Hi, we keep hearing from customers whose jewelry is spread over bowls, travel rolls and the bathroom shelf. They want one tabletop jewelry box with drawers that looks good on a dresser and has a handle, so it can go along to another room. I'd like us to make about 20,000 a year, at no more than 35 dollars each at our gate.

It should take a whole collection: a dozen necklaces up to 40 cm round, hanging so they can't tangle; 20 rings; 30 pairs of earrings, each pair kept apart; and watches and bangles up to 55 mm tall. It also needs a mirror with at least 110 x 80 mm showing. Handle and all, stay within 350 mm wide, 230 deep and 410 high, and 5.5 kg empty. Reckon on 2 kg of jewelry inside and on people snatching it up, which doubles the load. Nothing may open or slide out on the way, even if it's tilted a bit, and I don't want a key that gets lost. Leave 20 mm for fingers under the handle, across an 80 mm hand. A drawer with 400 g in it should open with less than 10 N and not drop when it's 100 mm out.

You know what we are: a case maker, with board, covering and sewing, and a lot of handwork. Our routers cut a board from one face only, and there's no money for large moulds. Small hardware can be bought in.

The designer's answer:

**Where the necklaces hang**

The necklaces set the layout. A 40 cm chain hangs 200 mm deep, so its compartment has to run nearly the full height of the case, while rings and earrings want shallow drawers. I could hang the chains behind the drawers. At the 230 mm depth limit, with lock and hinges taking 20, that leaves drawers only about 150 deep, and the owner must turn the case round to reach a necklace. One compartment at one side is simpler, but the case would then hang crooked from a central handle. So I put a tower of drawers in the middle and a narrow compartment on each side, each with its own door.

Each compartment has a rail of four hooks on the tower wall and another on the door, 16 hooks in all. The liners are 40 mm apart. From the hook to the bottom of the cloth pocket below it there are 228 mm, and the pocket keeps the chain ends from swinging.

The mirror decides the top. A fixed top would give the handle the shortest load path, but then the mirror could only go inside a side door, among the hooks and facing sideways. A hinged lid stands the mirror up before the user and opens a compartment for rings. The price is that the carrying load must pass through hinges and lock.

**What a snatch at the handle does**

At the mass limit, 5.5 kg plus 2 kg weighs 74 N, and doubled that is about 150 N. I size for 200 N. The handle sits midway between hinges and lock, so each side takes about 100 N.

The handle is a leather strap sloping at 25° to each end. Each end lifts with 100 N, so the strap pulls with 100 / sin 25° = 237 N and draws its anchor inward with 100 / tan 25° = 214 N. The strap is 18 x 2 mm and loops round the anchor's bar, so two legs share the pull: 237 / (2 x 18 x 2) = 3.3 MPa. Wood screws in a 6 mm board are no match for this. Each anchor is a zinc staple whose two posts go right through the lid and are screwed down on a 22 x 40 x 1.5 mm steel plate underneath.

The lid board spans 166 mm from front to rear rim. The bending moment at the anchors is 100 N x 70 mm = 7 N·m. If only half the board's width works, less the holes, 6 mm MDF sees about 9 MPa, against a strength of about 23. The inward pull, 11 mm above the board's middle, adds 214 N x 11 mm = 2.4 N·m at each anchor, crosswise; the two together are still to be worked out. A 4 mm board would see about 19 MPa, too close to its strength.

At the rear, two bought butt hinges put two screws each into the lid and two into the back, so 25 N falls on each screw. At the front I weigh a spring snap against a turn lock. A snap lets go when the flap is lifted, and a jerk on bent leather may do just that. With the turn lock, the eyelet in the flap bears on a fixed boss, and the head only has to stop it from coming off. The head is 12 mm long and stands across a slot 8.4 mm high, so it laps the eyelet by 1.8 mm at each end, and still by 1.5 when the eyelet bears on the boss. A quarter turn lines it up with the 17 mm length of the slot. A ridge 0.8 mm high drops into crossed grooves under a small coil spring, which holds either position without a key.

The side doors carry only chains, so I give each a leather strap with a bought snap, whose hold isn't shown yet. The doors are 4 mm MDF, too thin for hinge screws. They hang on a glued leather strip outside and a cloth strip inside. The cloth runs round the outside of the bend, so it needs spare length: it lies in a pleat in a 5 mm gap, and the door swings back 180°.

**Drawers without runners**

Metal runners for five drawers would eat into the 35 dollars and the width. Instead, the upper four drawers slide on plain 3 mm MDF shelves and the lowest on the tower's 4 mm floor, with 0.5 mm of play a side. All 2 kg in one drawer puts 20 N on a shelf spanning 204 mm: 20 x 204 / 8 = 510 N·mm, or 2 MPa, and twice that in a snatch.

Pulled out 100 mm, a shallow drawer has its middle 20 mm beyond the shelf's edge and wants to tip. A felt pad on top of its back, squeezed from 2 to 1.5 mm by the shelf above, holds the rear down. The same pad gives the friction that keeps the drawer shut in carrying.

Felt alone would let a drawer be pulled right out, and one with all 2 kg in it could land on a foot. So two zinc pegs hang 5 mm from the shelf above into each drawer. They lap its back by 4 mm and catch it at 125 mm, with the pad still 35 mm behind the shelf's edge. I size them for a pull of 100 N, which is more than the loaded case weighs. Each 8 mm peg then bears on the 1.8 mm of shelf left under its head with 50 / (8 x 1.8) = 3.5 MPa, and the 20 mm head, glued into a counterbore, keeps it from tipping. A full drawer jerked open strikes harder, and that blow needs its own sum. The price is that a drawer can't be taken out again.

Four drawers are alike, 42 mm high in front, and the bottom one is 72, which leaves about 64 mm inside for watches and bangles, and 60 under the pegs. Three shallow drawers get grids of 20, 12 and 4 cells.

**Boards, covers and small castings**

The boards are MDF: 9 mm where they take wood screws or deep rebates, 6 mm for the lid board and the drawers' walls, 4 mm for tower walls and doors, and 3 mm for shelves. That keeps the mass down. Every groove, rebate and counterbore lies in one face, as the routers need. Grooves in the 4 mm walls are 1.5 mm deep and leave 2.5.

To serve the cost, pieces repeat: five equal shelves, four equal roofs and floors for the side compartments, and two equal front strips. Covers are 0.5 mm PU leather cut with steel-rule dies, with notched or mitred corners, and folded by hand. Most joint faces stay bare for the glue. Liners are velvet on card, folded up from a cross, except on the doors, where they are flat felt.

The flap and straps are cut with their stitch holes and sewn to a lining. Pulls, anchors, eyelet, lock and drawer stops are small zinc die castings, which 20,000 a year can pay for. The loose tray beside the ring rolls is vacuum formed, with 4° of draft. Hinges, snaps, rivets, screws and the mirror are bought.

**Building it up**

Shelves and floor are glued between the tower walls. The leather binding, the fascia, the side floors and roofs, the back and the front strips follow. The lock goes in next, then the side liners and hook rails, whose rivets must be set while the top compartment is still unlined. After that the drawers go in from the bottom up. Once each is in, its two pegs are glued into the shelf above it, through the next drawer's opening or, for the top drawer, from the bare top compartment. Then come the top liner, ring rolls and tray.

The lid is built apart. The flap is riveted on before the mirror goes in, and the handle is sewn round its anchors on the bench, then pushed through and screwed from inside. The lid is hinged on with the lock turned and the flap bent out. The doors come last.

**Against the brief**

- Size: met, about 310 x 205 x 368 mm over straps, lock, hinges and handle.
- Mass: likely but not sure, 4.99 kg of 5.5 by adding up the pieces without glue. The MDF's density must be fixed and a sample weighed.
- Necklaces: met for number and length, 16 hooks with 228 mm below them. Four chains share a pocket, so whether their ends tangle on the move is to be tested; if so, the pockets must be divided.
- Rings: met. Four rolls make three gaps of 200 mm; at 22 mm a ring that is 27.
- Earrings: met, 36 cells.
- Watches and bangles: met, 60 mm under the pegs.
- Mirror: met, 130 x 90 mm showing.
- Finger room: met, 32 mm in the middle and 24 at the ends of an 80 mm hand.
- No key: met.
- Snatch load: sized for 200 N by these sums; the lid board under both moments, the flap, its rivets and the lock's screws still need theirs, and a pull test on a sample must confirm it.
- Nothing opens when tilted: to be tested. The lock is positive, but the snaps rely on their springs and the drawers on felt. Whichever slips needs a positive catch.
- Drawer pull: to be tested. I estimate 4 to 6 N empty and 2 N more with 400 g, but a dense felt could exceed 10 N and would have to give way to a softer one.
- Drawer 100 mm out: met, the pad is still under the shelf, and the pegs stop the drawer at 125.
- Cost: not costed. Parts and handwork must be priced against the 35 dollars before release. Plain shelves, repeated pieces and bought hardware serve it.
- Tooling: met. All board cuts are from one face, and the largest mould is for a 201 x 94 mm tray.

There is one more weak spot, and it stays open. The locked lid can rise about 0.3 mm, plus what the leather stretches, before the eyelet bears on the boss. I must work out that stretch at 100 N, and stiffen the flap if the lid gapes.

design.py (build123d, millimetres) builds the pieces and their assembly, and ends with product, the parts list, where each made piece names the folder of its shop programs. Its other words: bodies: what moves as one, the first standing still; joins: how the copies of a body hold; joints: a tree, each at 0 in the pose drawn; after: joints that move first; holds_by: the pair that keeps a setting, or hand, or load; flexible: thin and springy; stops: copies that meet at the end of a range; followers: pushed along until they touch; springs: their two ends; order: each copy with the way it comes from, and how far; show: about six seconds of the product at work; flexes: a piece that bends as the hinge; slings: cloth or cord fast to two bodies; bends: pressed aside as the other moves; in_place: wound, tied or threaded where it sits; limbs: a latch, tab or flap that bends as part of its piece; carries: the load of its use; yearly: how many are made in a year; spec: the ratings, loads, sizes and flows of such a product; turn: leaves its place by turning. Part 1 of 2:

FILE: design.py
"""Jewelry cabinet of MDF wrapped in PU leather: five drawers, two side doors, and a lid with handle and turn lock."""
from collections import namedtuple
from math import cos, radians, sin, tan

from build123d import *


# Stock
SKIN, PLY = 0.5, 1  # covering and sleeve leather
FACE_PLY, PLIES = 1.5, 2  # the face of flap and straps, and the same with its lining
LINER = 1  # velvet laminated on card
THICK, BOARD, PANEL, THIN = 9, 6, 4, 3  # MDF
WRAPPED, FACE = THICK + 2 * SKIN, BOARD + 2 * SKIN  # 9 and 6 mm boards in their covers
TURN_IN = 10  # leather turned onto the back of a board
FIT, LIP = 0.2, 4  # play in a groove, and what a rebate leaves of a 9 mm board

# Case
WIDTH, DEPTH, BOTTOM, TOP = 305, 185, 2, 297
FRONT, REAR, MIDDLE = -DEPTH / 2, DEPTH / 2, (BOTTOM + TOP) / 2
TOWER = 102  # inner face of a tower wall
WALL, FLOOR = TOWER + PANEL, BOTTOM + SKIN + PANEL
SIDE = WIDTH / 2 - PANEL - 2 * SKIN  # where the doors shut
STRIP_X, LEDGE_X, INNER = (WALL + SKIN + SIDE) / 2, (WALL + SIDE - SKIN) / 2, DEPTH - 2 * WRAPPED
WALL_GROOVE, BACK_GROOVE, NOTCH_R = 1.5, 4, 3
DOOR_GAP = 0.5
DOOR_OPEN, HINGE_GAP, HINGE_LAP = 180, 5, 18  # a door swings until it lies against the end of the back, beside the open lid
DOOR_REAR = REAR - SKIN - THICK - HINGE_GAP
DOOR_Y = (FRONT + SKIN + DOOR_REAR) / 2

# Drawers
SHALLOW, DEEP, GAP, SIDE_PLAY = 42, 72, 1, 0.5
LEVELS = [FLOOR + DEEP + GAP + i * (SHALLOW + GAP) for i in range(5)]  # top faces of the shelves
DRAWERS = [(z, SHALLOW) for z in LEVELS[3::-1]] + [(FLOOR, DEEP)]  # underside and height, from the top
DRAWER_W = 2 * (TOWER - SIDE_PLAY - SKIN)
DRAWER_L, REBATE = 173, 3
ROOM_W, ROOM_L = DRAWER_W - 2 * BOARD, DRAWER_L - 2 * BOARD
GRIDS = {"Fine": (5, 4), "Medium": (4, 3), "Coarse": (2, 2)}  # cells across and along
DIVIDER_H, DIVIDER_T = 28, 2
RUB_PAD = (40, 5, 2)  # felt on a drawer's back, squeezed 0.5 by the shelf above
PULL_SPAN, PULL_D = 24, 5.5
PULL_OUT = 8
DRAWER_OUT, STOP_D, STOP_DROP, STOP_HEAD = 125, 8, 5, (20, 1)  # two pegs under the shelf above catch a drawer's back
STOP_SEAT = (STOP_D + FIT, STOP_HEAD[0] + 2 * FIT, STOP_HEAD[1] + FIT)  # hole, counterbore, its depth
STOPS = [(x, FRONT + SKIN + DRAWER_L - BOARD - LINER - DRAWER_OUT - STOP_D / 2) for x in (-70, 70)]

# Lid
RIM_H, PANEL_T = 27, 2
RIM_TOP = TOP + RIM_H
MIRROR, MIRROR_LAP, MIRROR_ROOM = (140, 100, 2), 5, 1
LID_TOP, CEILING = RIM_TOP + PANEL_T + 2 * SKIN, RIM_TOP - BOARD - MIRROR[2] - LINER
HINGE_X, LEAF_W, LEAF_H, LEAF_T, KNUCKLE_D, PIN_D = 70, 32, 19, 1.5, 5, 2
LEAF_HOLES = [(-9, 13), (9, 13)]
HINGE_Y, HINGE_SCREWS = REAR + KNUCKLE_D / 2, [(side * HINGE_X + x, z) for side in (-1, 1) for x, z in LEAF_HOLES]
LID_OPEN, RIBBON_W, RIBBON_TAB, RIBBON_FOLD = 105, 15, 15, 85.3  # the ribbons are taut at this angle
RIBBON_Y, RIBBON_RIVETS = 4.5, [(LEDGE_X, 0), (-LEDGE_X, 0)]  # they leave their tabs just behind the rivets

# Handle
ANCHOR_X, POST_D = 86.5, 6
ANCHOR_SPAN, BAR_D, HANDLE_W, SLEEVE_W = 26, 4.5, 18, 24
ANCHOR_PLATE, PLATE_HOLE, HEAD_HOLE = (22, 40, 1.5), 3.4, 6.5
HANDLE_T, LOOP_R, LOOP_X = 2, 3, ANCHOR_X + 1
SLOPE, CROWN_R, LOOP_TAPER = 25, 110, 25
SLEEVE_H, SLEEVE_R, CORE_START = 3 * HANDLE_T + 2 * PLY, 3, 14
SLEEVE_L = 154  # its ends are trimmed upright, not square to the slope
BAR_Z, CORE_LINE = LID_TOP + HANDLE_T + LOOP_R, LOOP_R - HANDLE_T / 2
ANCHOR_HOLES = [(x, y) for x in (-ANCHOR_X, ANCHOR_X) for y in (-ANCHOR_SPAN / 2, ANCHOR_SPAN / 2)]

# Flap, straps and snaps
SEAM, STITCH_PITCH, STITCH_D = 3.5, 3.8, 1.1  # the stitch holes skip the folds
LOCK_Z, FLAP_W, FLAP_TIP, FLAP_R = 276, 51, 25, 25
FLAP_OFF, STRAP_OFF = 3, 3.5  # room behind them for the lock and the snaps
FLAP_FLAT, STRAP_FLAT = 9, 7  # so far beyond the fastener they lie parallel to the front
FLAP_ROOT, STRAP_ROOT = RIM_TOP - LOCK_Z, WIDTH / 2 - STRIP_X  # from the fastener to the corner
TAIL, TAIL_RIVETS = 32, [(x, FRONT + 20) for x in (-16, 0, 16)]
STRAP_W, STRAP_TIP, STRAP_R = 27, 18.5, 13
RIVET_Y, RIVET_D, RIVET_HOLE = FRONT + 22, 3, 3.2
RIVET_HEAD, RIVET_TIP, RIVET_SOCKET, RIVET_DOME = 8, 2.4, 3, 0.7
LONG_GRIP, SHORT_GRIP = 7, 5.5
CAP_D, CAP_H = 10, 2.2

# Turn lock
EYELET, EYELET_RIM, SLOT, BOSS = (27, 17, 3), (22, 12.4), (17, 8.4), (15.6, 8)
BOSS_TOP = FLAP_OFF + PLIES + EYELET[2] + 0.2
HEAD_L, HEAD_W, HEAD_H, HEAD_R = 12, 5, 7, 4
EYELET_SPAN, EYELET_POST, EYELET_PILOT, EYELET_HEAD, BACK_PLATE_T = 21.6, 4, 1.8, 3.5, 1.5
BASE_PLATE, LOCK_SPAN, LOCK_POST_D, LOCK_POST_H, LOCK_HOLE = (26, 14, 1.4), 20, 5, 6, 7
BOSS_CORE, CORE_SPAN = (3.2, 4.4, 6), 9.6
STEM_HOLE, STEM_D, TENON_D, RIDGE, STAKE_D, STAKE_H = 4, 3.75, 2.5, 0.8, 3.4, 0.5
SPRING_D, SPRING_WIRE, SPRING_COILS, SPRING_FITTED, SPRING_FREE = 5.6, 0.7, 5, 7, 10.5
HEAD_LIFT = SPRING_FITTED - (SPRING_COILS + 3) * SPRING_WIRE  # a tug on the locked flap closes the spring, which bears that without a set
FASCIA_Z = (LEVELS[-1] + TOP) / 2
LOCK_POSTS = [(x, LOCK_Z - FASCIA_Z) for x in (-LOCK_SPAN / 2, LOCK_SPAN / 2)]
DRAFT = 2

# Fittings inside
HOOKS, HOOK_PITCH, HOOK_W, HOOK_R, HOOK_DROP, HOOK_TIP = 4, 29, 5, 2.5, 4, 6
RAIL_H, RAIL_T, RAIL_Z = 14, 1, 255
RAIL_RIVETS = [(x, RAIL_Z + RAIL_H / 2) for x in (-HOOK_PITCH, HOOK_PITCH)]  # along the board, and over the table
POCKET, POCKET_Z, HEM = (130, 70, 10), 55, 6
ROLL, ROLL_R, ROLLS = (2 * (TOWER - 2 * LINER), 15, 20), 7, 4
TRAY, TRAY_SHEET, TRAY_WALL, TRAY_RIM, TRAY_DRAFT = (201, 94, 30), 2, 1.2, 4, 4

# Washers: outside, bore, thickness. Seats: hole, counterbore, its depth. Tapped holes: thread, drill, drilled depth, tapped depth.
STEM_WASHER, WASHER = (6, 2.7, 0.5), (8, 2.7, 0.8)
PULL_SEAT, LOCK_SEAT, PILOT = (2.9, 9, 3), (5.2, 9, 3), 1.7
SNAP_SEAT, RIBBON_SEAT, RAIL_SEAT = (RIVET_HOLE, 9, 6), (RIVET_HOLE, 9, 2.5), (RIVET_HOLE, 9, 0.5)
PULL_TAP, ANCHOR_TAP, LOCK_TAP = (2.5, 2.05, 8, 6.5), (3, 2.5, 9, 7.4), (2.5, 2.05, 6.8, 5.5)
PULL_FEET = [(x, 0, 0) for x in (-PULL_SPAN / 2, PULL_SPAN / 2)]
ANCHOR_FEET = [(x, 0, 0) for x in (-ANCHOR_SPAN / 2, ANCHOR_SPAN / 2)]
LOCK_FEET = [(x, 0, -LOCK_POST_H) for x, _ in LOCK_POSTS]

# Bare boards, and the rooms that are lined
BACK = (WIDTH - 4 * SKIN, TOP - BOTTOM - 2 * SKIN, THICK)
FASCIA = (2 * WALL, TOP - LEVELS[-1] - 2 * SKIN, THICK)
STRIP = (SIDE - WALL - 3 * SKIN, BACK[1], THICK)
LEDGE = (INNER + 2 * (SKIN + BACK_GROOVE), SIDE - SKIN - WALL, BOARD)
HOUSING, HOUSINGS = (LEDGE[1] + PANEL, BOARD, BACK_GROOVE), [(x, y) for y in (BACK[1] / 2, -BACK[1] / 2) for x in (-LEDGE_X, LEDGE_X)]  # the ledges' seats in the back
SHELF = (2 * (TOWER + WALL_GROOVE), DEPTH - FACE - THICK - SKIN, THIN)
DOOR = (DOOR_REAR - FRONT - SKIN, BACK[1] - 2 * DOOR_GAP, PANEL)
RIM = (WIDTH - 2 * SKIN, DEPTH - 2 * SKIN, RIM_H - 2 * SKIN)
TOP_PANEL = (*RIM[:2], PANEL_T)
SIDE_ROOM = (INNER, TOP - BOTTOM - 2 * FACE, SIDE - WALL - LINER)
TOP_ROOM = (2 * TOWER, INNER, TOP - LEVELS[-1])
LID_ROOM = (RIM[0] - 2 * THICK, RIM[1] - 2 * THICK, CEILING + LINER - TOP - SKIN)

UP, DOWN = (Align.CENTER, Align.CENTER, Align.MIN), (Align.CENTER, Align.CENTER, Align.MAX)
ABOVE = (Align.CENTER, Align.MIN)
UNDER = Rot(0, 180, 0) * Rot(90, 0, 0)  # turns a fold under the lower edge of an upright strip
PAST = 20  # how far a cut runs past the piece


def front_size(height):
    return DRAWER_W, height - 2 * SKIN, BOARD


def box_height(height):
    """A drawer's walls pass under the shelf that its front hides."""
    return height - THIN - 2 * SKIN


def drawer_room(height):
    return ROOM_W, ROOM_L, box_height(height) + SKIN - THIN


# Boards: the plain face lies on z = 0, and every cut is in the other

def groove(along, middle, width, floor):
    """Cuts right across the board that is being built, along x or y."""
    with Locations((0, middle, floor) if along == "x" else (middle, 0, floor)):
        Box(*((2 * WIDTH, width) if along == "x" else (width, 2 * WIDTH)), PAST, align=UP, mode=Mode.SUBTRACT)


def end_rebates(length, width, floor):
    for end in (-1, 1):
        groove("y", end * (length - width) / 2, width, floor)


def counterbores(places, thickness, d, seat_d, seat_depth):
    with Locations(*[(x, y, thickness) for x, y, *_ in places]):
        CounterBoreHole(d / 2, seat_d / 2, seat_depth)


def make_tower_wall(hand):
    """y is the height over the table. The front is at +x on the right hand (1), at -x on the left (-1)."""
    front, rear = REAR - SKIN, THICK + SKIN - BACK_GROOVE - REAR
    with BuildPart() as wall:
        with BuildSketch():
            with Locations((hand * (front + rear) / 2, BOTTOM + SKIN)):
                Rectangle(front - rear, BACK[1], align=ABOVE)
            with Locations((hand * front, LEVELS[-1] - NOTCH_R - SKIN)):
                RectangleRounded(2 * LIP, TOP, NOTCH_R, align=ABOVE, mode=Mode.SUBTRACT)  # for the fascia
        extrude(amount=PANEL)
        for z in LEVELS:
            groove("x", z + (FIT - THIN) / 2, THIN + FIT, PANEL - WALL_GROOVE)
        groove("x", FLOOR - PANEL / 2, PANEL, PANEL - WALL_GROOVE)
        groove("y", hand * (REAR - FACE / 2), FACE, PANEL - SKIN)  # the binding lies flush
        counterbores(RAIL_RIVETS, PANEL, *RAIL_SEAT)
    return wall.part


def make_tower_floor():
    length = DEPTH - WRAPPED - SKIN
    with BuildPart() as floor:
        Box(SHELF[0], length, PANEL, align=UP)
        groove("x", FACE / 2 - SKIN - length / 2, FACE, PANEL - SKIN)
    return floor.part


def make_plain_board(size):
    with BuildPart() as board:
        Box(*size, align=UP)
    return board.part


def make_shelf():
    """The stops of the drawer below hang from it, with their heads sunk in its upper face."""
    with BuildPart() as shelf:
        Box(*SHELF, align=UP)
        counterbores([(x, y - FRONT - FACE - SHELF[1] / 2) for x, y in STOPS], THIN, *STOP_SEAT)
    return shelf.part


def make_side_ledge():
    """Roof and floor of a side compartment are alike. The roof's hole takes a ribbon's rivet; the liner hides the floor's."""
    with BuildPart() as ledge:
        Box(*LEDGE, align=UP)
        Hole(RIVET_HOLE / 2)
    return ledge.part


def make_drawer_floor():
    return make_plain_board((ROOM_W + 2 * REBATE, ROOM_L + 2 * REBATE, THIN))


def make_back(housed=True):
    with BuildPart() as back:
        Box(*BACK, align=UP)
        for side in (-1, 1):
            groove("y", side * (TOWER + WALL) / 2, PANEL + FIT, THICK - BACK_GROOVE)
        with Locations(*[(x, TOP - MIDDLE - z) for x, z in HINGE_SCREWS]):
            Hole(PILOT / 2)
        if housed:
            with BuildSketch(Plane.XY.offset(THICK)), Locations(*HOUSINGS):
                RectangleRounded(HOUSING[0], 2 * HOUSING[1], PANEL / 2)
            extrude(amount=-HOUSING[2], mode=Mode.SUBTRACT)
    return back.part


def make_fascia():
    with BuildPart() as fascia:
        Box(*FASCIA, align=UP)
        end_rebates(FASCIA[0], PANEL, LIP)
        with Locations((0, LOCK_Z - FASCIA_Z)):
            Hole(LOCK_HOLE / 2)
        counterbores(LOCK_POSTS, THICK, *LOCK_SEAT)
    return fascia.part


def make_front_strip():
    with BuildPart() as strip:
        Box(*STRIP, align=UP)
        for end in (-1, 1):
            groove("x", end * (STRIP[1] - BOARD) / 2, BOARD, THICK - BACK_GROOVE)  # for the ledges
        counterbores([(0, 0)], THICK, *SNAP_SEAT)
    return strip.part


def make_door(hand):
    """The hinge and the heads of the rail's rivets lie sunk in its outer face, under the cover. Its top is at +y on the right hand (1)."""
    with BuildPart() as door:
        Box(*DOOR, align=UP)
        groove("y", (DOOR[0] - HINGE_LAP) / 2, HINGE_LAP, PANEL - SKIN)
        with Locations((RIVET_Y - DOOR_Y, 0)):
            Hole(RIVET_HOLE / 2)
        counterbores([(x, hand * (z - MIDDLE)) for x, z in RAIL_RIVETS], PANEL, *RAIL_SEAT)
    return door.part


def make_side_rim(length=RIM[1] - 2 * LIP):
    with BuildPart() as rim:
        Box(length, RIM[2], THICK, align=UP)
        groove("x", (RIM_H - BOARD) / 2, BOARD, LIP)
    return rim.part


def make_front_rim():
    with BuildPart() as rim:
        add(make_side_rim(RIM[0]))
        end_rebates(RIM[0], THICK, LIP)
    return rim.part


def make_rear_rim():
    with BuildPart() as rim:
        add(make_front_rim())
        with Locations(*[(x, z - RIM_H / 2) for x, z in HINGE_SCREWS]):
            Hole(PILOT / 2)
    return rim.part


def make_lid_board():
    with BuildPart() as board:
        Box(RIM[0] - 2 * LIP, RIM[1] - 2 * LIP, BOARD, align=UP)
        with Locations(*ANCHOR_HOLES):
            Hole((POST_D + FIT) / 2)
        with Locations(*TAIL_RIVETS):
            Hole(RIVET_HOLE / 2)
        counterbores(RIBBON_RIVETS, BOARD, *RIBBON_SEAT)
    return board.part


def make_top_panel(notched=False):
    """The top is two layers of card: the flap's tail fills a notch in the lower, and the upper runs on over it."""
    with BuildPart() as panel:
        with BuildSketch():
            Rectangle(*TOP_PANEL[:2])
            with Locations(*ANCHOR_HOLES):
                Circle((POST_D + FIT) / 2, mode=Mode.SUBTRACT)
            if notched:
                with Locations((0, REAR)):
                    RectangleRounded(FLAP_W + 1, 2 * TAIL + 1, 0.5, mode=Mode.SUBTRACT)
        extrude(amount=PANEL_T / 2)
    return panel.part


def make_mirror_packing():
    """Card as thick as the mirror, which carries the lid's liner over glass, plates and rivets."""
    with BuildPart() as packing:
        with BuildSketch():
            RectangleRounded(LID_ROOM[0] - 1, LID_ROOM[1] - 1, 1)
            RectangleRounded(MIRROR[0] + 2 * MIRROR_ROOM, MIRROR[1] + 2 * MIRROR_ROOM, 1, mode=Mode.SUBTRACT)
            with GridLocations(2 * ANCHOR_X, 0, 2, 1):
                RectangleRounded(ANCHOR_PLATE[0] + 1, ANCHOR_PLATE[1] + 1, 3, mode=Mode.SUBTRACT)
            with Locations(*TAIL_RIVETS):
                Circle(RIVET_HEAD / 2 + 0.5, mode=Mode.SUBTRACT)
            with Locations(*RIBBON_RIVETS):
                Circle(RIVET_HOLE / 2, mode=Mode.SUBTRACT)
        extrude(amount=MIRROR[2])
    return packing.part


def make_drawer_wall(length, height, rebated_ends=True):
    with BuildPart() as wall:
        Box(length, height, BOARD, align=UP)
        groove("x", (THIN - height) / 2, THIN, BOARD - REBATE)
        if rebated_ends:
            end_rebates(length, BOARD, BOARD - REBATE)
    return wall.part


def make_drawer_front(height):
    with BuildPart() as front:
        add(make_drawer_wall(*front_size(height)[:2]))
        counterbores(PULL_FEET, BOARD, *PULL_SEAT)
    return front.part


def make_drawer_back(height):
    return make_drawer_wall(DRAWER_W, box_height(height))


def make_drawer_side(height):
    return make_drawer_wall(ROOM_L + 2 * REBATE, box_height(height), rebated_ends=False)


# Covers and liners: flat blanks with notched corners, as they lie when folded round their boards

def fold(length, reach, mitred=False, t=SKIN):
    """A flap of a sheet that lies under z = 0, folded up round the edge y = 0 of a board that lies on it."""
    length -= FIT * mitred
    with BuildPart() as flap:
        with BuildSketch(Plane.YZ), Locations((-t, t)):
            Circle(2 * t)
            Circle(t, mode=Mode.SUBTRACT)
            Rectangle(2 * t, 2 * t, align=(Align.MIN, Align.MAX), mode=Mode.INTERSECT)
        extrude(amount=length / 2 - t, both=True)
        with BuildSketch(Plane.XZ), Locations((0, t)):
            if mitred:
                Trapezoid(length - 2 * t, reach - t, 45, align=ABOVE)
            else:
                Rectangle(length - FIT, reach - t, align=ABOVE)
        extrude(amount=-t)
    return flap.part


def round_edge(depth):
    """From the place of one fold to that of the next, round an edge of this depth."""
    return Pos(0, 0, depth) * Rot(90, 0, 0)


def wrap(length, depth, turn_in=TURN_IN, span=None):
    """A flap that covers an edge and turns in on the back: mitred, or square if it is cut back to a span."""
    return [fold(length, depth - SKIN), round_edge(depth) * fold(span or length, turn_in, mitred=not span)]


def edges_of(width, height):
    """Length and place of a board's top, left, bottom and right edge."""
    return [(length, Rot(0, 0, 90 * i) * Pos(0, across / 2)) for i, (length, across) in enumerate([(width, height), (height, width)] * 2)]


def make_cover(size, top, left, bottom, right, holes=(), hole_d=RIVET_HOLE, t=SKIN):
    """A face with the given flap, or None, on each edge."""
    width, height, _ = size
    with BuildPart() as cover:
        Box(width - 2 * t, height - 2 * t, t, align=DOWN)
        if holes:
            with Locations(*holes):
                Hole(hole_d / 2)
        for flap, (_, edge) in zip((top, left, bottom, right), edges_of(width, height)):
            if flap:
                with Locations(edge):
                    add(flap)
    return cover.part


def make_back_cover():
    """Its ends are glued down over the doors' hinges; it turns in between the tower's walls."""
    width, height = BACK[0] + 2 * SKIN, BACK[1]
    edge, end = wrap(width, THICK, span=2 * TOWER), fold(height, THICK)
    return make_cover((width, height, THICK), edge, end, edge, end, [(x, TOP - MIDDLE - z) for x, z in HINGE_SCREWS])


def make_fascia_cover():
    width, height, _ = FASCIA
    end = fold(height, THICK - BACK_GROOVE)
    with BuildPart() as cover:
        add(make_cover(FASCIA, wrap(width, THICK, span=2 * TOWER), end, fold(width, THICK), end, [(0, LOCK_Z - FASCIA_Z), *LOCK_POSTS], LOCK_SEAT[0] + 1))
        with Locations((0, -height / 2, LIP)), GridLocations(TOWER + WALL, 0, 2, 1):
            Box(PANEL, 2 * PANEL, PAST, align=UP, mode=Mode.SUBTRACT)  # for the tower's walls
    return cover.part


def make_strip_cover():
    """It turns in on the door's side only, and leaves the rebates bare."""
    width, height, _ = STRIP
    end = fold(width, THICK - SKIN)
    return make_cover(STRIP, end, wrap(height, THICK, span=SIDE_ROOM[1]), end, fold(height, THICK - BACK_GROOVE), [(0, 0)])


def make_ledge_cover():
    """It runs from the tower wall's edge over the ledge and round its outer edge; the joints stay bare."""
    edge = LEDGE[1] / 2
    with BuildPart() as cover:
        with Locations((0, -edge - PANEL)):
            Box(INNER + 4 * SKIN, LEDGE[1] + PANEL - SKIN, SKIN, align=(*ABOVE, Align.MAX))
        Hole(RIVET_HOLE / 2)
        with Locations((0, edge)):
            add(wrap(INNER + 2 * SKIN, BOARD, span=INNER))
    return cover.part


def make_door_cover():
    """It is wrapped round three edges, and ends square at the hinge."""
    length, height = DOOR[0] + PAST, DOOR[1]
    edge = wrap(length, PANEL)
    with BuildPart() as cover:
        with Locations((-PAST / 2, 0)):
            add(make_cover((length, height, PANEL), edge, None, edge, wrap(height, PANEL), [(DOOR_Y - RIVET_Y + PAST / 2, 0)]))
        split(bisect_by=Plane.YZ.offset(-DOOR[0] / 2))
    return cover.part


def make_front_cover(height):
    """Its top turns in where it meets the shelf; its other edges meet the box's cover."""
    size = width, height, _ = front_size(height)
    end = fold(height, BOARD + SKIN)
    return make_cover(size, wrap(width, BOARD, THIN - SKIN, span=width - FIT), end, fold(width, BOARD + SKIN), end, PULL_FEET)


def make_box_cover(height):
    """It covers the floor and three walls of a drawer, from y = 0 just behind the front."""
    rear, depth = DRAWER_L - BOARD - SKIN, box_height(height)
    side = wrap(rear + PAST, depth, BOARD)
    with BuildPart() as cover:
        with Locations((0, (rear - PAST) / 2)):
            add(make_cover((DRAWER_W, rear + PAST, depth), wrap(DRAWER_W, depth, BOARD), side, None, side))
        split(bisect_by=Plane.XZ, keep=Keep.BOTTOM)
        with Locations((0, rear - BOARD, depth)):
            Box(RUB_PAD[0] + 1, 2 * RUB_PAD[1], SKIN, align=UP, mode=Mode.SUBTRACT)  # the pad is glued to bare board
    return cover.part

def make_top_cover():
    long, short = (wrap(side, PANEL_T) for side in TOP_PANEL[:2])
    with BuildPart() as cover:
        add(make_cover(TOP_PANEL, long, short, long, short, ANCHOR_HOLES, POST_D + FIT))
        with Locations((0, REAR, PANEL_T / 2)):
            Box(FLAP_W + 1, 2 * PAST, PAST, align=UP, mode=Mode.SUBTRACT)  # the flap passes through a notch and doesn't lift the panel
    return cover.part


def hoop(width, depth, start, end):
    """A strip round the sides of a box, from z = start to z = end."""
    with BuildPart() as strip:
        with BuildSketch(Plane.XY.offset(start)):
            RectangleRounded(width + 2 * SKIN, depth + 2 * SKIN, 2 * SKIN)
            RectangleRounded(width, depth, SKIN, mode=Mode.SUBTRACT)
        extrude(amount=end - start)
    return strip.part

def make_rim_cover():
    """One strip round the lid, mitred over both edges, with its seam at the rear."""
    width, depth, height = RIM
    with BuildPart() as cover:
        add(hoop(width, depth, SKIN, height - SKIN))
        for length, edge in edges_of(width, depth):
            with Locations(edge):
                add([round_edge(height) * fold(length, LIP, mitred=True), UNDER * fold(length, THICK, mitred=True)])
        with Locations((0, depth / 2)):
            Box(FIT, 2 * PAST, 3 * height, mode=Mode.SUBTRACT)
        with Locations(*[(x, depth / 2, z - SKIN) for x, z in HINGE_SCREWS]):
            Cylinder(RIVET_HOLE / 2, 2 * PANEL, rotation=(90, 0, 0), mode=Mode.SUBTRACT)
    return cover.part


def make_tower_binding():
    """One strip from y = 0 down a wall, under the floor and up the other wall, mitred over their front edges and turned in."""
    width, height, depth = 2 * WALL, 2 * (LEVELS[-1] - BOTTOM - SKIN), PANEL - SKIN
    with BuildPart() as binding:
        add(hoop(width, height, SKIN, THICK - BACK_GROOVE))
        for length, edge in edges_of(width, height):
            with Locations(edge * UNDER):
                add([fold(length, depth - SKIN, mitred=True), round_edge(depth) * fold(length - 2 * PANEL, FACE - SKIN)])
        split(bisect_by=Plane.XZ)
    return binding.part


def make_pocket():
    width, height, depth = POCKET
    side = wrap(height, depth)
    return make_cover(POCKET, wrap(width - 2, 3 * SKIN, HEM), side, wrap(width, depth), side)


def make_liner(room):
    """A cross of velvet on card, folded up to line a room whose floor is z = 0."""
    size = width, length, depth = room[0] - 2 * LINER, room[1] - 2 * LINER, room[2] - LINER
    long, short = fold(width, depth, t=LINER), fold(length, depth, t=LINER)
    with BuildPart() as liner, Locations((0, 0, LINER)):
        add(make_cover(size, long, short, long, short, t=LINER))
    return liner.part


def rail_holes(z_middle):
    with Locations(*[(x, z - z_middle) for x, z in RAIL_RIVETS]):
        Hole(RIVET_HOLE / 2)


def make_side_liner():
    """A hole in its roof lets the ribbon's rivet and the anvil through."""
    with BuildPart() as liner:
        add(make_liner(SIDE_ROOM))
        rail_holes(MIDDLE)
        with Locations((0, SIDE_ROOM[1] / 2, LEDGE_X - WALL)):
            Cylinder(RIBBON_SEAT[1] / 2, 2 * PANEL, rotation=(90, 0, 0), mode=Mode.SUBTRACT)
    return liner.part


def make_door_liner():
    with BuildPart() as liner:
        with BuildSketch():
            RectangleRounded(DOOR[0] - 2 * TURN_IN, DOOR[1] - 2 * TURN_IN, 1)
        extrude(amount=LINER)
        rail_holes(MIDDLE)
    return liner.part


def make_lid_liner():
    """It frames the mirror and traps its edges, and leaves the handle's screws within reach."""
    with BuildPart() as liner:
        add(make_liner(LID_ROOM))
        with BuildSketch():
            RectangleRounded(MIRROR[0] - 2 * MIRROR_LAP, MIRROR[1] - 2 * MIRROR_LAP, 3)
            with Locations(*ANCHOR_HOLES):
                Circle(HEAD_HOLE / 2)
            with Locations(*RIBBON_RIVETS):
                Circle(RIVET_HOLE / 2)
        extrude(amount=LINER, mode=Mode.SUBTRACT)
    return liner.part


def make_bottom_sheet():
    with BuildPart() as sheet:
        with BuildSketch():
            RectangleRounded(2 * (SIDE - SKIN), RIM[1], 2)
        extrude(amount=BOTTOM)
    return sheet.part


# Fittings inside

def make_divider(room, cells):
    """A strip, slotted half way for those that cross it."""
    length = room - 2 * LINER
    with BuildPart() as strip:
        with BuildSketch():
            RectangleRounded(length - 2 * FIT, DIVIDER_H, LINER)  # its corners clear the liner's folds
            with GridLocations(length / cells, 0, cells - 1, 1):
                Rectangle(DIVIDER_T + FIT, DIVIDER_H, align=ABOVE, mode=Mode.SUBTRACT)
        extrude(amount=DIVIDER_T)
    return strip.part


def make_rub_pad():
    return make_plain_board(RUB_PAD)


def make_ring_roll(grow=0, below=0):
    length, width, height = ROLL
    with BuildPart() as roll:
        with BuildSketch(Plane.YZ) as section:
            with Locations((0, -below)):
                Rectangle(width + 2 * grow, height + grow + below, align=ABOVE)
            fillet(section.vertices().group_by(Axis.Y)[-1], ROLL_R + grow)
        extrude(amount=length / 2 + grow, both=True)
    return roll.part


def make_roll_cover():
    with BuildPart() as cover:
        add(make_ring_roll(LINER))
        add(make_ring_roll(), mode=Mode.SUBTRACT)
    return cover.part


def tray_wells(grow=0):
    """Two wells that hang from the rim at z = 0."""
    length, width, depth = TRAY
    with BuildPart() as wells:
        with BuildSketch(), GridLocations(length / 2, 0, 2, 1):
            RectangleRounded(length / 2 - 2 * (TRAY_RIM - grow), width - 2 * (TRAY_RIM - grow), 6 + grow)
        extrude(amount=TRAY_WALL - depth - grow, taper=TRAY_DRAFT)
        fillet(wells.edges().group_by(Axis.Z)[0], 3 + grow)
    return wells.part


def make_tray():
    with BuildPart() as tray:
        Box(*TRAY[:2], TRAY_WALL, align=DOWN)
        add(tray_wells(TRAY_WALL))
        add(tray_wells(), mode=Mode.SUBTRACT)
    return tray.part


def band(line, thickness, width, shift=0):
    """A strip along a centre line in the YZ plane, or shifted from it."""
    path = Wire(line.edges())
    with BuildPart() as strip:
        with BuildSketch(Plane(path @ 0, x_dir=(1, 0, 0), z_dir=path % 0)), Locations((0, shift)):
            Rectangle(width, thickness)
        sweep(path=path)
    return strip.part


def make_hook_rail():
    """It is riveted through liner and board."""
    with BuildLine(Plane.YZ) as hook:
        Line((0, RAIL_T / 2), (-HOOK_DROP, RAIL_T / 2))
        JernArc((-HOOK_DROP, RAIL_T / 2), (-1, 0), HOOK_R + RAIL_T / 2, -180)
    with BuildPart() as rail:
        with BuildSketch():
            RectangleRounded(HOOKS * HOOK_PITCH, RAIL_H, 3, align=ABOVE)
        extrude(amount=RAIL_T)
        rail_holes(RAIL_Z)
        with GridLocations(HOOK_PITCH, 0, HOOKS, 1):
            add(band(hook, RAIL_T, HOOK_W))
        with BuildSketch(Plane.XY.offset(RAIL_T + 2 * HOOK_R)) as tips:
            with Locations((0, -HOOK_DROP)), GridLocations(HOOK_PITCH, 0, HOOKS, 1):
                Rectangle(HOOK_W, HOOK_TIP, align=ABOVE)
            fillet(tips.vertices().group_by(Axis.Y)[-1], 1.5)
        extrude(amount=RAIL_T)
    return rail.part


def make_ribbon():
    """The lid's stay, folded as it lies in the shut lid. A rivet holds each tab."""
    low, high = SKIN / 2, CEILING - TOP - SKIN / 2
    with BuildLine(Plane.YZ) as line:
        FilletPolyline((-RIBBON_TAB, low), (0, low), (RIBBON_FOLD, (low + high) / 2), (0, high), (-RIBBON_TAB, high), radius=1)
    with BuildPart() as ribbon:
        add(band(line, SKIN, RIBBON_W))
        with Locations((0, -RIBBON_Y)):
            Hole(RIVET_HOLE / 2)
    return ribbon.part


def make_door_hinge():
    """It lies across the gap on the bare door and the bare end of the back, under both covers."""
    return make_plain_board((HINGE_LAP + HINGE_GAP + THICK - SKIN, DOOR[1] - 2 * SKIN, SKIN))


def make_hinge_lining():
    """It runs from the door's inner face (z = 0) through the gap onto the back. It is glued with the door wide open, and lies in a pleat when that is shut."""
    mid, pleat = SKIN / 2, (HINGE_GAP - SKIN) / 6
    crease = PANEL - SKIN - mid - pleat
    with BuildLine(Plane.YZ) as line:
        FilletPolyline((-TURN_IN, -mid), (mid, -mid), (mid, crease), radius=SKIN + mid)
        for n, way in enumerate((1, -1, 1)):
            JernArc((mid + 2 * n * pleat, crease), (0, way), pleat, -180 * way)
        Line((HINGE_GAP - mid, crease), (HINGE_GAP - mid, -HINGE_LAP))
    with BuildPart() as lining:
        add(band(line, SKIN, DOOR[1] - 2 * SKIN))
        with Locations((0, 0, 2 * SKIN)), GridLocations(DOOR[1], 0, 2, 1):
            Box(2 * TURN_IN, 2 * PAST, PAST, align=DOWN, mode=Mode.SUBTRACT)  # for the ledges and the door cover's turn-ins
    return lining.part


# Flap, straps and handle

def tongue(width, tip, radius, off, flat, root, tail, lining, round_tail=False):
    """The face ply, or the lining that is stitched behind it, over the case's front (z = 0) with the fastener at the origin.

    From the fastener it runs taut to the corner at y = root and hugs it, so that a pull finds no slack.
    """
    out, side = FACE_PLY / 2 - PLIES - off, root + FACE_PLY / 2
    with BuildLine(Plane.YZ) as line:
        FilletPolyline((-tip, out), (flat, out), (side, -PLIES / 2), (side, tail), radius=1.5 * FACE_PLY)
    path = Wire(line.edges())
    with BuildSketch() as seam, Locations((0, SEAM)):
        RectangleRounded(width - 2 * SEAM, path.length - 2 * SEAM, radius - SEAM, align=ABOVE)
    count, middle, stitches = round(seam.wire().length / STITCH_PITCH), seam.wire().param_at_point((0, SEAM)), []
    for across, along, _ in seam.wire().positions([(middle + i / count) % 1 for i in range(count)]):
        before, way, after = (path % ((along + step) / path.length) for step in (-STITCH_D, 0, STITCH_D))
        if before == after and (round_tail or along < tip + root):
            stitches.append(Plane(path @ (along / path.length) + (across, 0, 0), z_dir=way.cross(Vector(1, 0, 0))))
    with BuildPart() as ply:
        add(band(Wire(path.order_edges()[:3]), SKIN, width, -PLIES / 2) if lining else band(line, FACE_PLY, width))
        fillet(ply.edges().filter_by(Axis.Z).group_by(Axis.Y)[0], radius)
        if round_tail and not lining:
            fillet(ply.edges().filter_by(Axis.Y).group_by(Axis.Z)[-1], radius)
        with Locations(*stitches):
            Cylinder(STITCH_D / 2, 2 * PLIES, mode=Mode.SUBTRACT)
    return ply.part


def make_flap(lining=False):
    with BuildPart() as flap:
        add(tongue(FLAP_W, FLAP_TIP, FLAP_R, FLAP_OFF, FLAP_FLAT, FLAP_ROOT, TAIL, lining))
        with BuildSketch():
            RectangleRounded(SLOT[0] + 1, SLOT[1] + 1, 1)
            SlotCenterToCenter(EYELET_SPAN, EYELET_POST + FIT)  # the eyelet's posts bear here
        extrude(amount=-PAST, mode=Mode.SUBTRACT)
        with Locations(*[(x, FLAP_ROOT, y - FRONT) for x, y in TAIL_RIVETS]):
            Cylinder(RIVET_HOLE / 2, 2 * PLIES, rotation=(90, 0, 0), mode=Mode.SUBTRACT)
    return flap.part


def make_strap(lining=False):
    """One leg takes the snap, the other is riveted to the door."""
    with BuildPart() as strap:
        add(tongue(STRAP_W, STRAP_TIP, STRAP_R, STRAP_OFF, STRAP_FLAT, STRAP_ROOT, RIVET_Y - FRONT + STRAP_TIP, lining, round_tail=True))
        Hole(RIVET_D / 2)
        with Locations((0, STRAP_ROOT, RIVET_Y - FRONT)):
            Cylinder(RIVET_HOLE / 2, 2 * PLIES, rotation=(90, 0, 0), mode=Mode.SUBTRACT)
    return strap.part


def on_slope(along, across):
    """A point of the handle, from the middle of its loop: up the slope, and square to it."""
    slope = radians(SLOPE)
    return LOOP_X - along * cos(slope) + across * sin(slope), along * sin(slope) + across * cos(slope)


def arch(across, start):
    """A line from one end of the handle over the crown to the other."""
    y, z = on_slope(start, across)
    with BuildLine(Plane.YZ) as line:
        FilletPolyline((y, z), (0, z + y * tan(radians(SLOPE))), (-y, z), radius=CROWN_R + across - CORE_LINE)
    return Wire(line.edges())


def make_handle_strap():
    """It runs over the core, round both anchors, and back under the core to the crown."""
    outer, taper, slope = CORE_LINE + HANDLE_T, radians(LOOP_TAPER), radians(SLOPE)
    leave, kink = on_slope(outer * sin(taper), -outer * cos(taper)), on_slope(outer / sin(taper), 0)
    foot = on_slope(LOOP_X / cos(slope) - (CROWN_R - HANDLE_T) * tan(slope), 0)
    with BuildLine(Plane.YZ) as loop:
        ThreePointArc(on_slope(0, outer), on_slope(-outer, 0), leave)
        FilletPolyline(leave, kink, foot, radius=1.5 * HANDLE_T)
        JernArc(foot, (-cos(slope), sin(slope)), CROWN_R - HANDLE_T, SLOPE - 0.5)
    with BuildLine() as line:
        add(loop.line)
        mirror(about=Plane.XZ)
        add(arch(outer, 0))
    return band(line, HANDLE_T, HANDLE_W)


def make_handle_core():
    return band(arch(CORE_LINE, CORE_START), HANDLE_T, HANDLE_W)


def sleeve_form(grow=0):
    """The three layers of the handle, with their corners rounded."""
    path = arch(CORE_LINE, 0)
    with BuildPart() as form:
        with BuildSketch(Plane(path @ 0, x_dir=(1, 0, 0), z_dir=path % 0)):
            RectangleRounded(SLEEVE_W - 2 * (PLY - grow), SLEEVE_H - 2 * (PLY - grow), SLEEVE_R - PLY + grow)
            if not grow:
                Rectangle(PAST, SKIN, align=(Align.MIN, Align.CENTER))  # the seam
        sweep(path=path)
    return form.part


def make_handle_sleeve():
    """A strip that is wrapped round strap and core, and sewn shut along the rear edge."""
    with BuildPart() as sleeve:
        add(sleeve_form(PLY))
        add(sleeve_form(), mode=Mode.SUBTRACT)
        Box(WIDTH, SLEEVE_L, WIDTH, mode=Mode.INTERSECT)
    return sleeve.part


def make_anchor_plate():
    with BuildPart() as plate:
        with BuildSketch():
            RectangleRounded(*ANCHOR_PLATE[:2], 3)
            with GridLocations(0, ANCHOR_SPAN, 1, 2):
                Circle(PLATE_HOLE / 2, mode=Mode.SUBTRACT)
        extrude(amount=ANCHOR_PLATE[2])
    return plate.part


# Zinc castings; with tapped=False, as they leave the die

def turned(*profile):
    with BuildPart() as part:
        with BuildSketch(Plane.XZ):
            Polygon(*profile, align=None)
        revolve(axis=Axis.Z)
    return part.part


def tapped_holes(places, thread, drill, depth, thread_depth):
    hole = turned((0, 0), (thread / 2, 0), (thread / 2, thread_depth), (drill / 2, thread_depth), (drill / 2, depth - 0.3 * drill), (0, depth))
    with Locations(*places):
        add(hole, mode=Mode.SUBTRACT)


def make_drawer_stop():
    """A peg whose head bears on its seat in the shelf at z = 0."""
    (head_d, head_h), r, tip = STOP_HEAD, STOP_D / 2, STOP_SEAT[2] - THIN - STOP_DROP
    return turned((0, head_h), (head_d / 2, head_h), (head_d / 2, 0), (r, 0), (r, tip + 1), (r - 1, tip), (0, tip))


def make_pull(tapped=True):
    x = PULL_SPAN / 2
    with BuildPart() as pull:
        with BuildLine(Plane.XZ):
            Polyline((-x, 0), (-x, PULL_OUT), (x, PULL_OUT), (x, 0))
        with BuildSketch(), Locations((-x, 0)):
            Circle(PULL_D / 2)
        sweep(transition=Transition.ROUND)
        if tapped:
            tapped_holes(PULL_FEET, *PULL_TAP)
    return pull.part


def make_anchor(tapped=True):
    """An open staple. Its posts pass right through the lid, and are screwed down on a plate that takes the handle's inward pull."""
    bar = BAR_Z - RIM_TOP + BOARD
    with BuildPart() as anchor:
        with Locations(*ANCHOR_FEET):
            Cylinder(POST_D / 2, bar + BAR_D / 2 + 0.25, align=UP)
        fillet(anchor.edges().group_by(Axis.Z)[-1], 1.5)
        with Locations((0, 0, bar)):
            Cylinder(BAR_D / 2, ANCHOR_SPAN, rotation=(0, 90, 0))
        if tapped:
            tapped_holes(ANCHOR_FEET, *ANCHOR_TAP)
    return anchor.part


def make_eyelet():
    """Its posts stop short of the back plate, so that the screws squeeze the flap."""
    width, height, thickness = EYELET
    with BuildPart() as eyelet:
        Box(width, height, thickness - 0.4, align=UP)
        chamfer(eyelet.edges().group_by(Axis.Z)[-1], 1.4)
        with BuildSketch():
            RectangleRounded(*EYELET_RIM, 2.5)
        extrude(amount=thickness)
        fillet(eyelet.edges().group_by(Axis.Z)[-1], 0.3)
        with BuildSketch():
            RectangleRounded(*SLOT, 1.5)
        extrude(amount=thickness, mode=Mode.SUBTRACT)
        with Locations((0, 0, FIT - PLIES)), GridLocations(EYELET_SPAN, 0, 2, 1):
            Cylinder(EYELET_POST / 2, PLIES - FIT, align=UP)
            Cylinder(EYELET_PILOT / 2, 3.8, align=UP, mode=Mode.SUBTRACT)
    return eyelet.part


def make_back_plate():
    with BuildPart() as plate:
        with BuildSketch():
            RectangleRounded(EYELET[0] + 1, EYELET[1], 1.5)
            RectangleRounded(*SLOT, 1.5, mode=Mode.SUBTRACT)
        extrude(amount=BACK_PLATE_T)
        with Locations((0, 0, BACK_PLATE_T)), GridLocations(EYELET_SPAN, 0, 2, 1):
            CounterSinkHole(1.1, EYELET_HEAD / 2, counter_sink_angle=90)  # M2 small countersunk head, JCIS 10-70
    return plate.part


def ridge(length):
    """The detent under the head, and the grooves that take it."""
    with BuildPart() as part:
        with BuildSketch(Plane.XZ):
            Trapezoid(2 * RIDGE + 0.4, RIDGE, 45, rotation=180, align=ABOVE)
        extrude(amount=length / 2, both=True)
    return part.part


def make_lock_base(tapped=True):
    with BuildPart() as base:
        with BuildSketch():
            RectangleRounded(*BASE_PLATE[:2], 2)
        extrude(amount=BASE_PLATE[2])
        with BuildSketch():
            RectangleRounded(*BOSS, 1.5)
        extrude(amount=BOSS_TOP, taper=DRAFT / 2)
        fillet(base.edges().group_by(Axis.Z)[-1], 0.5)
        fillet(base.faces().filter_by(Axis.Z).sort_by(Axis.Z)[1].inner_wires()[0].edges(), 0.4)
        with BuildSketch(), GridLocations(LOCK_SPAN, 0, 2, 1):
            Circle(LOCK_POST_D / 2)
        extrude(amount=-LOCK_POST_H, taper=DRAFT / 2)
        with BuildSketch(), GridLocations(CORE_SPAN, 0, 2, 1):
            RectangleRounded(*BOSS_CORE[:2], 1)
        extrude(amount=BOSS_CORE[2], taper=DRAFT, mode=Mode.SUBTRACT)
        fillet(base.edges(Select.LAST).group_by(Axis.Z)[-1], 0.3)
        Hole(STEM_HOLE / 2)
        with Locations((0, 0, BOSS_TOP)), PolarLocations(0, 2, angular_range=180):
            add(ridge(BOSS[1]), mode=Mode.SUBTRACT)
        if tapped:
            tapped_holes(LOCK_FEET, *LOCK_TAP)
    return base.part


def make_lock_head(staked=True):
    """Its stem ends in a tenon, which is staked over the spring's washer."""
    stem, tenon = BOSS_TOP + SPRING_FITTED, STEM_WASHER[2]
    with BuildPart() as head:
        with BuildSketch(Plane.YZ) as side:
            Rectangle(HEAD_L, HEAD_H - HEAD_R + 0.5, align=ABOVE)
            with Locations((0, HEAD_H - HEAD_R)):
                Circle(HEAD_R)
            Rectangle(HEAD_L, PAST, align=ABOVE, mode=Mode.INTERSECT)
            fillet(side.vertices().filter_by_position(Axis.Y, 1, HEAD_R), 0.8)
        extrude(amount=HEAD_W / 2, both=True)
        fillet(head.faces().filter_by(Axis.X).edges().filter_by_position(Axis.Z, 0.1, HEAD_H), 0.5)
        add(ridge(BOSS[1] - 1))
        Cylinder(STEM_D / 2, stem, align=DOWN)
        Cylinder(TENON_D / 2, stem + tenon + (0 if staked else STAKE_H * (STAKE_D / TENON_D) ** 2), align=DOWN)
        if staked:
            with Locations((0, 0, -stem - tenon)):
                Cylinder(STAKE_D / 2, STAKE_H, align=DOWN)
    return head.part


def make_ring(outer, bore, height):
    with BuildPart() as ring:
        Cylinder(outer / 2, height, align=UP)
        Hole(bore / 2)
    return ring.part


def make_lock_spring():
    return make_ring(SPRING_D, SPRING_D - 2 * SPRING_WIRE, SPRING_FITTED)


# Bought parts

def make_pan_screw(d, length, head_d, head_h):
    with BuildPart() as screw:
        Cylinder(head_d / 2, head_h, align=UP)
        fillet(screw.edges().group_by(Axis.Z)[-1], head_h / 2)
        Cylinder(d / 2, length, align=DOWN)
    return screw.part


def make_sunk_screw(d, length, head_d, point, tip_d):
    return turned((0, 0), (head_d / 2, 0), (d / 2, (d - head_d) / 2), (d / 2, point - length), (tip_d / 2, -length), (0, -length))


def make_rivet_post(grip):
    """As set: its tip is upset in the dome of the cap. Both halves bear on the work at z = 0, and point to +z."""
    step, tip = grip - RIVET_SOCKET, grip + RIVET_DOME
    return turned((0, -SKIN), (RIVET_HEAD / 2, -SKIN), (RIVET_HEAD / 2, 0), (RIVET_D / 2, 0), (RIVET_D / 2, step), (RIVET_TIP / 2, step), (RIVET_TIP / 2, tip), (0, tip))

def make_rivet_cap():
    with BuildPart() as cap:
        with BuildSketch(Plane.XZ):
            Ellipse(RIVET_HEAD / 2, 1.2)
            Rectangle(RIVET_HEAD, RIVET_HEAD, align=(Align.MIN, Align.MAX), mode=Mode.INTERSECT)
            Rectangle(RIVET_D / 2, RIVET_SOCKET, align=Align.MIN)
            with Locations((0, -RIVET_DOME)):
                Rectangle(RIVET_TIP, PAST, align=ABOVE, mode=Mode.SUBTRACT)
        revolve(axis=Axis.Z)
    return cap.part


def make_snap_stud():
    """All parts of the 10 mm spring snap stand on the front strip's face, z = 0."""
    return turned((0, 2.9), (1.3, 2.9), (2, 2.2), (2, 1.9), (1.75, 1.4), (1.75, 0.4), (4.5, 0.4), (4.5, 0), (RIVET_D / 2, 0), (RIVET_D / 2, 2), (0, 2))


def make_snap_post():
    back = SNAP_SEAT[2] - THICK - SKIN
    return turned((0, 2), (RIVET_D / 2, 2), (RIVET_D / 2, back), (4, back), (4, back - 0.4), (0, back - 0.4))


def make_snap_socket():
    return turned((2.6, 0.5), (4.5, 0.5), (4.5, STRAP_OFF), (RIVET_D / 2, STRAP_OFF), (RIVET_D / 2, 3), (2.6, 3), (2.6, 1.4), (4.1, 1.4), (4.1, 1), (2.6, 1))

def make_snap_spring():
    """A hairpin, whose legs spread over the stud's head."""
    with BuildPart() as spring:
        with BuildSketch(Plane.XY.offset(1)):
            SlotOverall(8, 4.3, rotation=90)
            offset(amount=-0.4, mode=Mode.SUBTRACT)
            Rectangle(0.8, PAST, align=ABOVE, mode=Mode.SUBTRACT)
        extrude(amount=0.4)
    return spring.part


def make_snap_cap():
    face = STRAP_OFF + PLIES
    with BuildPart() as cap:
        with BuildSketch(Plane.XZ), Locations((0, face)):
            Ellipse(CAP_D / 2, CAP_H)
            Rectangle(CAP_D, CAP_D, align=Align.MIN, mode=Mode.INTERSECT)
            Rectangle(RIVET_D / 2, face - 3, align=(Align.MIN, Align.MAX))
        revolve(axis=Axis.Z)
    return cap.part


def make_hinge_leaf(with_pin):
    """The pin is the x axis, and the leaf runs to +y."""
    with BuildPart() as leaf:
        with Locations((0, 0, -KNUCKLE_D / 2)):
            Box(LEAF_W, LEAF_H, LEAF_T, align=(*ABOVE, Align.MIN))
        Cylinder(KNUCKLE_D / 2, LEAF_W, rotation=(0, 90, 0))
        with GridLocations(LEAF_W, 0, 1 if with_pin else 2, 1):
            Box(LEAF_W / 2 + 0.1, KNUCKLE_D + 0.6, KNUCKLE_D, mode=Mode.SUBTRACT)
        Cylinder(PIN_D / 2 + (0 if with_pin else 0.05), LEAF_W, rotation=(0, 90, 0), mode=Mode.ADD if with_pin else Mode.SUBTRACT)
        with Locations(*[(x, y, LEAF_T - KNUCKLE_D / 2) for x, y in LEAF_HOLES]):
            CounterSinkHole(1.4, 2.5, counter_sink_angle=90)  # 2.5 wood screw
    return leaf.part


def make_mirror():
    with BuildPart() as glass:
        Box(*MIRROR, align=DOWN)
        chamfer(glass.edges().group_by(Axis.Z)[0], 0.5)
    return glass.part


# Assembly

PX, MX, PY, MY, PZ, MZ = [1, 0, 0], [-1, 0, 0], [0, 1, 0], [0, -1, 0], [0, 0, 1], [0, 0, -1]


def at(x, y, z, facing):
    """The place of a piece whose z = 0 face looks that way."""
    x_dir, z_dir = {"front": (MX, PY), "rear": (PX, MY), "right": (MY, MX), "left": (PY, PX), "up": (PX, MZ)}[facing]
    return Plane((x, y, z), x_dir, z_dir).location


def both_sides(place):
    """A place on the right, and the same turned over to the left."""
    return [place, Pos(0, 0, 2 * MIDDLE) * Rot(0, 180, 0) * place]


def grid(floor, across, along):
    """The places of a drawer's long and short dividers."""
    middle = floor * Pos(0, 0, THIN + LINER + DIVIDER_H / 2)
    return ([middle * Pos(0, (ROOM_L - 2 * LINER) * (i / along - 0.5) + DIVIDER_T / 2) * Rot(90, 0, 0) for i in range(1, along)],
            [middle * Pos((ROOM_W - 2 * LINER) * (i / across - 0.5) + DIVIDER_T / 2, 0) * Rot(0, -90, 0) * Rot(0, 0, 90) for i in range(1, across)])


def copies(piece, places):
    return [place * piece for place in places]


if __name__ == "__main__":
    back, fascia = at(0, REAR - SKIN, MIDDLE, "rear"), at(0, FRONT + SKIN, FASCIA_Z, "front")
    strips, doors = both_sides(at(STRIP_X, FRONT + SKIN, MIDDLE, "front")), both_sides(at(SIDE + SKIN, DOOR_Y, MIDDLE, "left"))
    ledges = [Rot(0, 0, turn) * place * Rot(0, 0, -90) for turn in (0, 180) for place in (Pos(LEDGE_X, 0, BOTTOM + SKIN), at(LEDGE_X, 0, TOP - SKIN, "up"))]
    snaps, straps = both_sides(at(STRIP_X, FRONT, MIDDLE, "rear")), both_sides(at(STRIP_X, FRONT, MIDDLE, "front") * Rot(0, 0, 90))
    lined = [at(WALL, 0, 0, "left"), at(-WALL, 0, 0, "right"), at(SIDE + SKIN, DOOR_Y, 0, "right"), at(-SIDE - SKIN, DOOR_Y, 0, "left")]
    rolls = [Pos(0, INNER / 2 - LINER - (i + 0.5) * (ROLL[1] + 2 * LINER), LEVELS[-1] + LINER) for i in range(ROLLS)]
    lock, flap = at(0, FRONT, LOCK_Z, "rear"), at(0, FRONT - FLAP_OFF - PLIES, LOCK_Z, "front")
    lock_seats = [fascia * Pos(x, y, THICK - LOCK_SEAT[2]) for x, y in LOCK_POSTS]
    ceiling, plates = RIM_TOP - BOARD, RIM_TOP - BOARD - ANCHOR_PLATE[2]
    long_rivets = [*(at(x, y, RIM_TOP + FACE_PLY - SKIN, "up") for x, y in TAIL_RIVETS), *(at(x, y, RIM_TOP - RIBBON_SEAT[2], "up") for x, y in RIBBON_RIVETS),
                   *(Pos(x, y, TOP - SKIN - BOARD) for x, y in RIBBON_RIVETS)]
    rail_rivets = [face * Pos(x, z, RAIL_SEAT[2] - PANEL) for face in lined for x, z in RAIL_RIVETS]
    strap_rivets = [door * Pos(RIVET_Y - DOOR_Y, 0) for door in doors]
    caps = [place * Pos(0, 0, grip) * Rot(180, 0, 0) for places, grip in ((long_rivets, LONG_GRIP), (rail_rivets, SHORT_GRIP), (strap_rivets, PANEL + SKIN + FACE_PLY)) for place in places]
    rim_z, top, handle = TOP + RIM_H / 2, at(0, 0, LID_TOP - SKIN, "up"), Pos(0, 0, BAR_Z) * Rot(0, 0, 90)
    leaves = [at(x, HINGE_Y, TOP, "front") * Rot(0, 0, turn) for turn in (180, 0) for x in (-HINGE_X, HINGE_X)]
    floors = [Pos(0, FRONT + SKIN + DRAWER_L / 2, z + SKIN) for z, _ in DRAWERS]
    fronts = [at(0, FRONT + SKIN, z + height / 2, "front") for z, height in DRAWERS]
    pull_seats = [front * Pos(x, 0, BOARD - PULL_SEAT[2]) for front in fronts for x, _, _ in PULL_FEET]
    walls = [floor * Pos(0, 0, box_height(height) / 2) for floor, (_, height) in zip(floors, DRAWERS)]
    backs = [wall * at(0, DRAWER_L / 2, 0, "rear") for wall in walls]
    sides = [wall * place for wall in walls for place in (at(DRAWER_W / 2, 0, 0, "right"), at(-DRAWER_W / 2, 0, 0, "left"))]
    pads = [floor * Pos(0, (ROOM_L + RUB_PAD[1]) / 2, box_height(height)) for floor, (_, height) in zip(floors, DRAWERS)]
    boxes, liners = [Pos(0, FRONT + FACE, z + SKIN) for z, _ in DRAWERS], [floor * Pos(0, 0, THIN) for floor in floors]
    fine, medium, coarse = (grid(floor, *cells) for floor, cells in zip(floors, GRIDS.values()))

    assembly = Compound(children=[
        at(WALL, 0, 0, "right") * make_tower_wall(1),  # Right wall-1
        at(-WALL, 0, 0, "left") * make_tower_wall(-1),  # Left wall-1
        Pos(0, (SKIN - WRAPPED) / 2, BOTTOM + SKIN) * make_tower_floor(),  # Tower floor-1
        *copies(make_shelf(), [Pos(0, FRONT + FACE + SHELF[1] / 2, z - THIN) for z in LEVELS]),  # Shelf
        *copies(make_drawer_stop(), [Pos(x, y, z - STOP_SEAT[2]) for z in LEVELS for x, y in STOPS]),  # Drawer stop
        at(0, FRONT + SKIN, LEVELS[-1], "front") * make_tower_binding(),  # Tower binding-1
        back * make_back(),  # Back-1
        back * make_back_cover(),  # Back cover-1
        fascia * make_fascia(),  # Fascia-1
        fascia * make_fascia_cover(),  # Fascia cover-1
        *copies(make_front_strip(), strips),  # Front strip
        *copies(make_strip_cover(), strips),  # Strip cover
        *copies(make_side_ledge(), ledges),  # Side ledge
        *copies(make_ledge_cover(), ledges),  # Ledge cover
        Pos() * make_bottom_sheet(),  # Bottom sheet-1
        *copies(make_side_liner(), [face * Pos(0, MIDDLE) for face in lined[:2]]),  # Side liner
        Pos(0, 0, LEVELS[-1]) * make_liner(TOP_ROOM),  # Top liner-1
        *copies(make_hook_rail(), [face * Pos(0, RAIL_Z, LINER) for face in lined]),  # Hook rail
        *copies(make_pocket(), [face * Pos(0, POCKET_Z, LINER + POCKET[2] + SKIN) * Rot(0, 180, 0) for face in lined]),  # Chain pocket
        *copies(make_ring_roll(), rolls),  # Ring roll
        *copies(make_roll_cover(), rolls),  # Roll cover
        Pos(0, (TRAY[1] - INNER) / 2 + LINER + SIDE_PLAY, LEVELS[-1] + LINER + TRAY[2]) * make_tray(),  # Tray-1

        doors[0] * make_door(1),  # Right door-1
        doors[1] * make_door(-1),  # Left door-1
        *copies(make_door_cover(), [door * Pos(0, 0, PANEL) * Rot(0, 180, 0) for door in doors]),  # Door cover
        *copies(make_door_liner(), [face * Pos(0, MIDDLE) for face in lined[2:]]),  # Door liner
        *copies(make_door_hinge(), both_sides(at(BACK[0] / 2, (DOOR_REAR - HINGE_LAP + REAR - 2 * SKIN) / 2, MIDDLE, "left"))),  # Door hinge
        *copies(make_hinge_lining(), [door * Pos(DOOR[0] / 2, 0) * Rot(0, 0, -90) for door in doors]),  # Hinge lining
        *copies(make_strap(), straps),  # Strap
        *copies(make_strap(lining=True), straps),  # Strap lining
        *copies(make_snap_stud(), snaps),  # Snap stud
        *copies(make_snap_post(), snaps),  # Snap post
        *copies(make_snap_socket(), snaps),  # Snap socket
        *copies(make_snap_spring(), snaps),  # Snap spring
        *copies(make_snap_cap(), snaps),  # Snap cap

        lock * make_lock_base(),  # Lock base-1
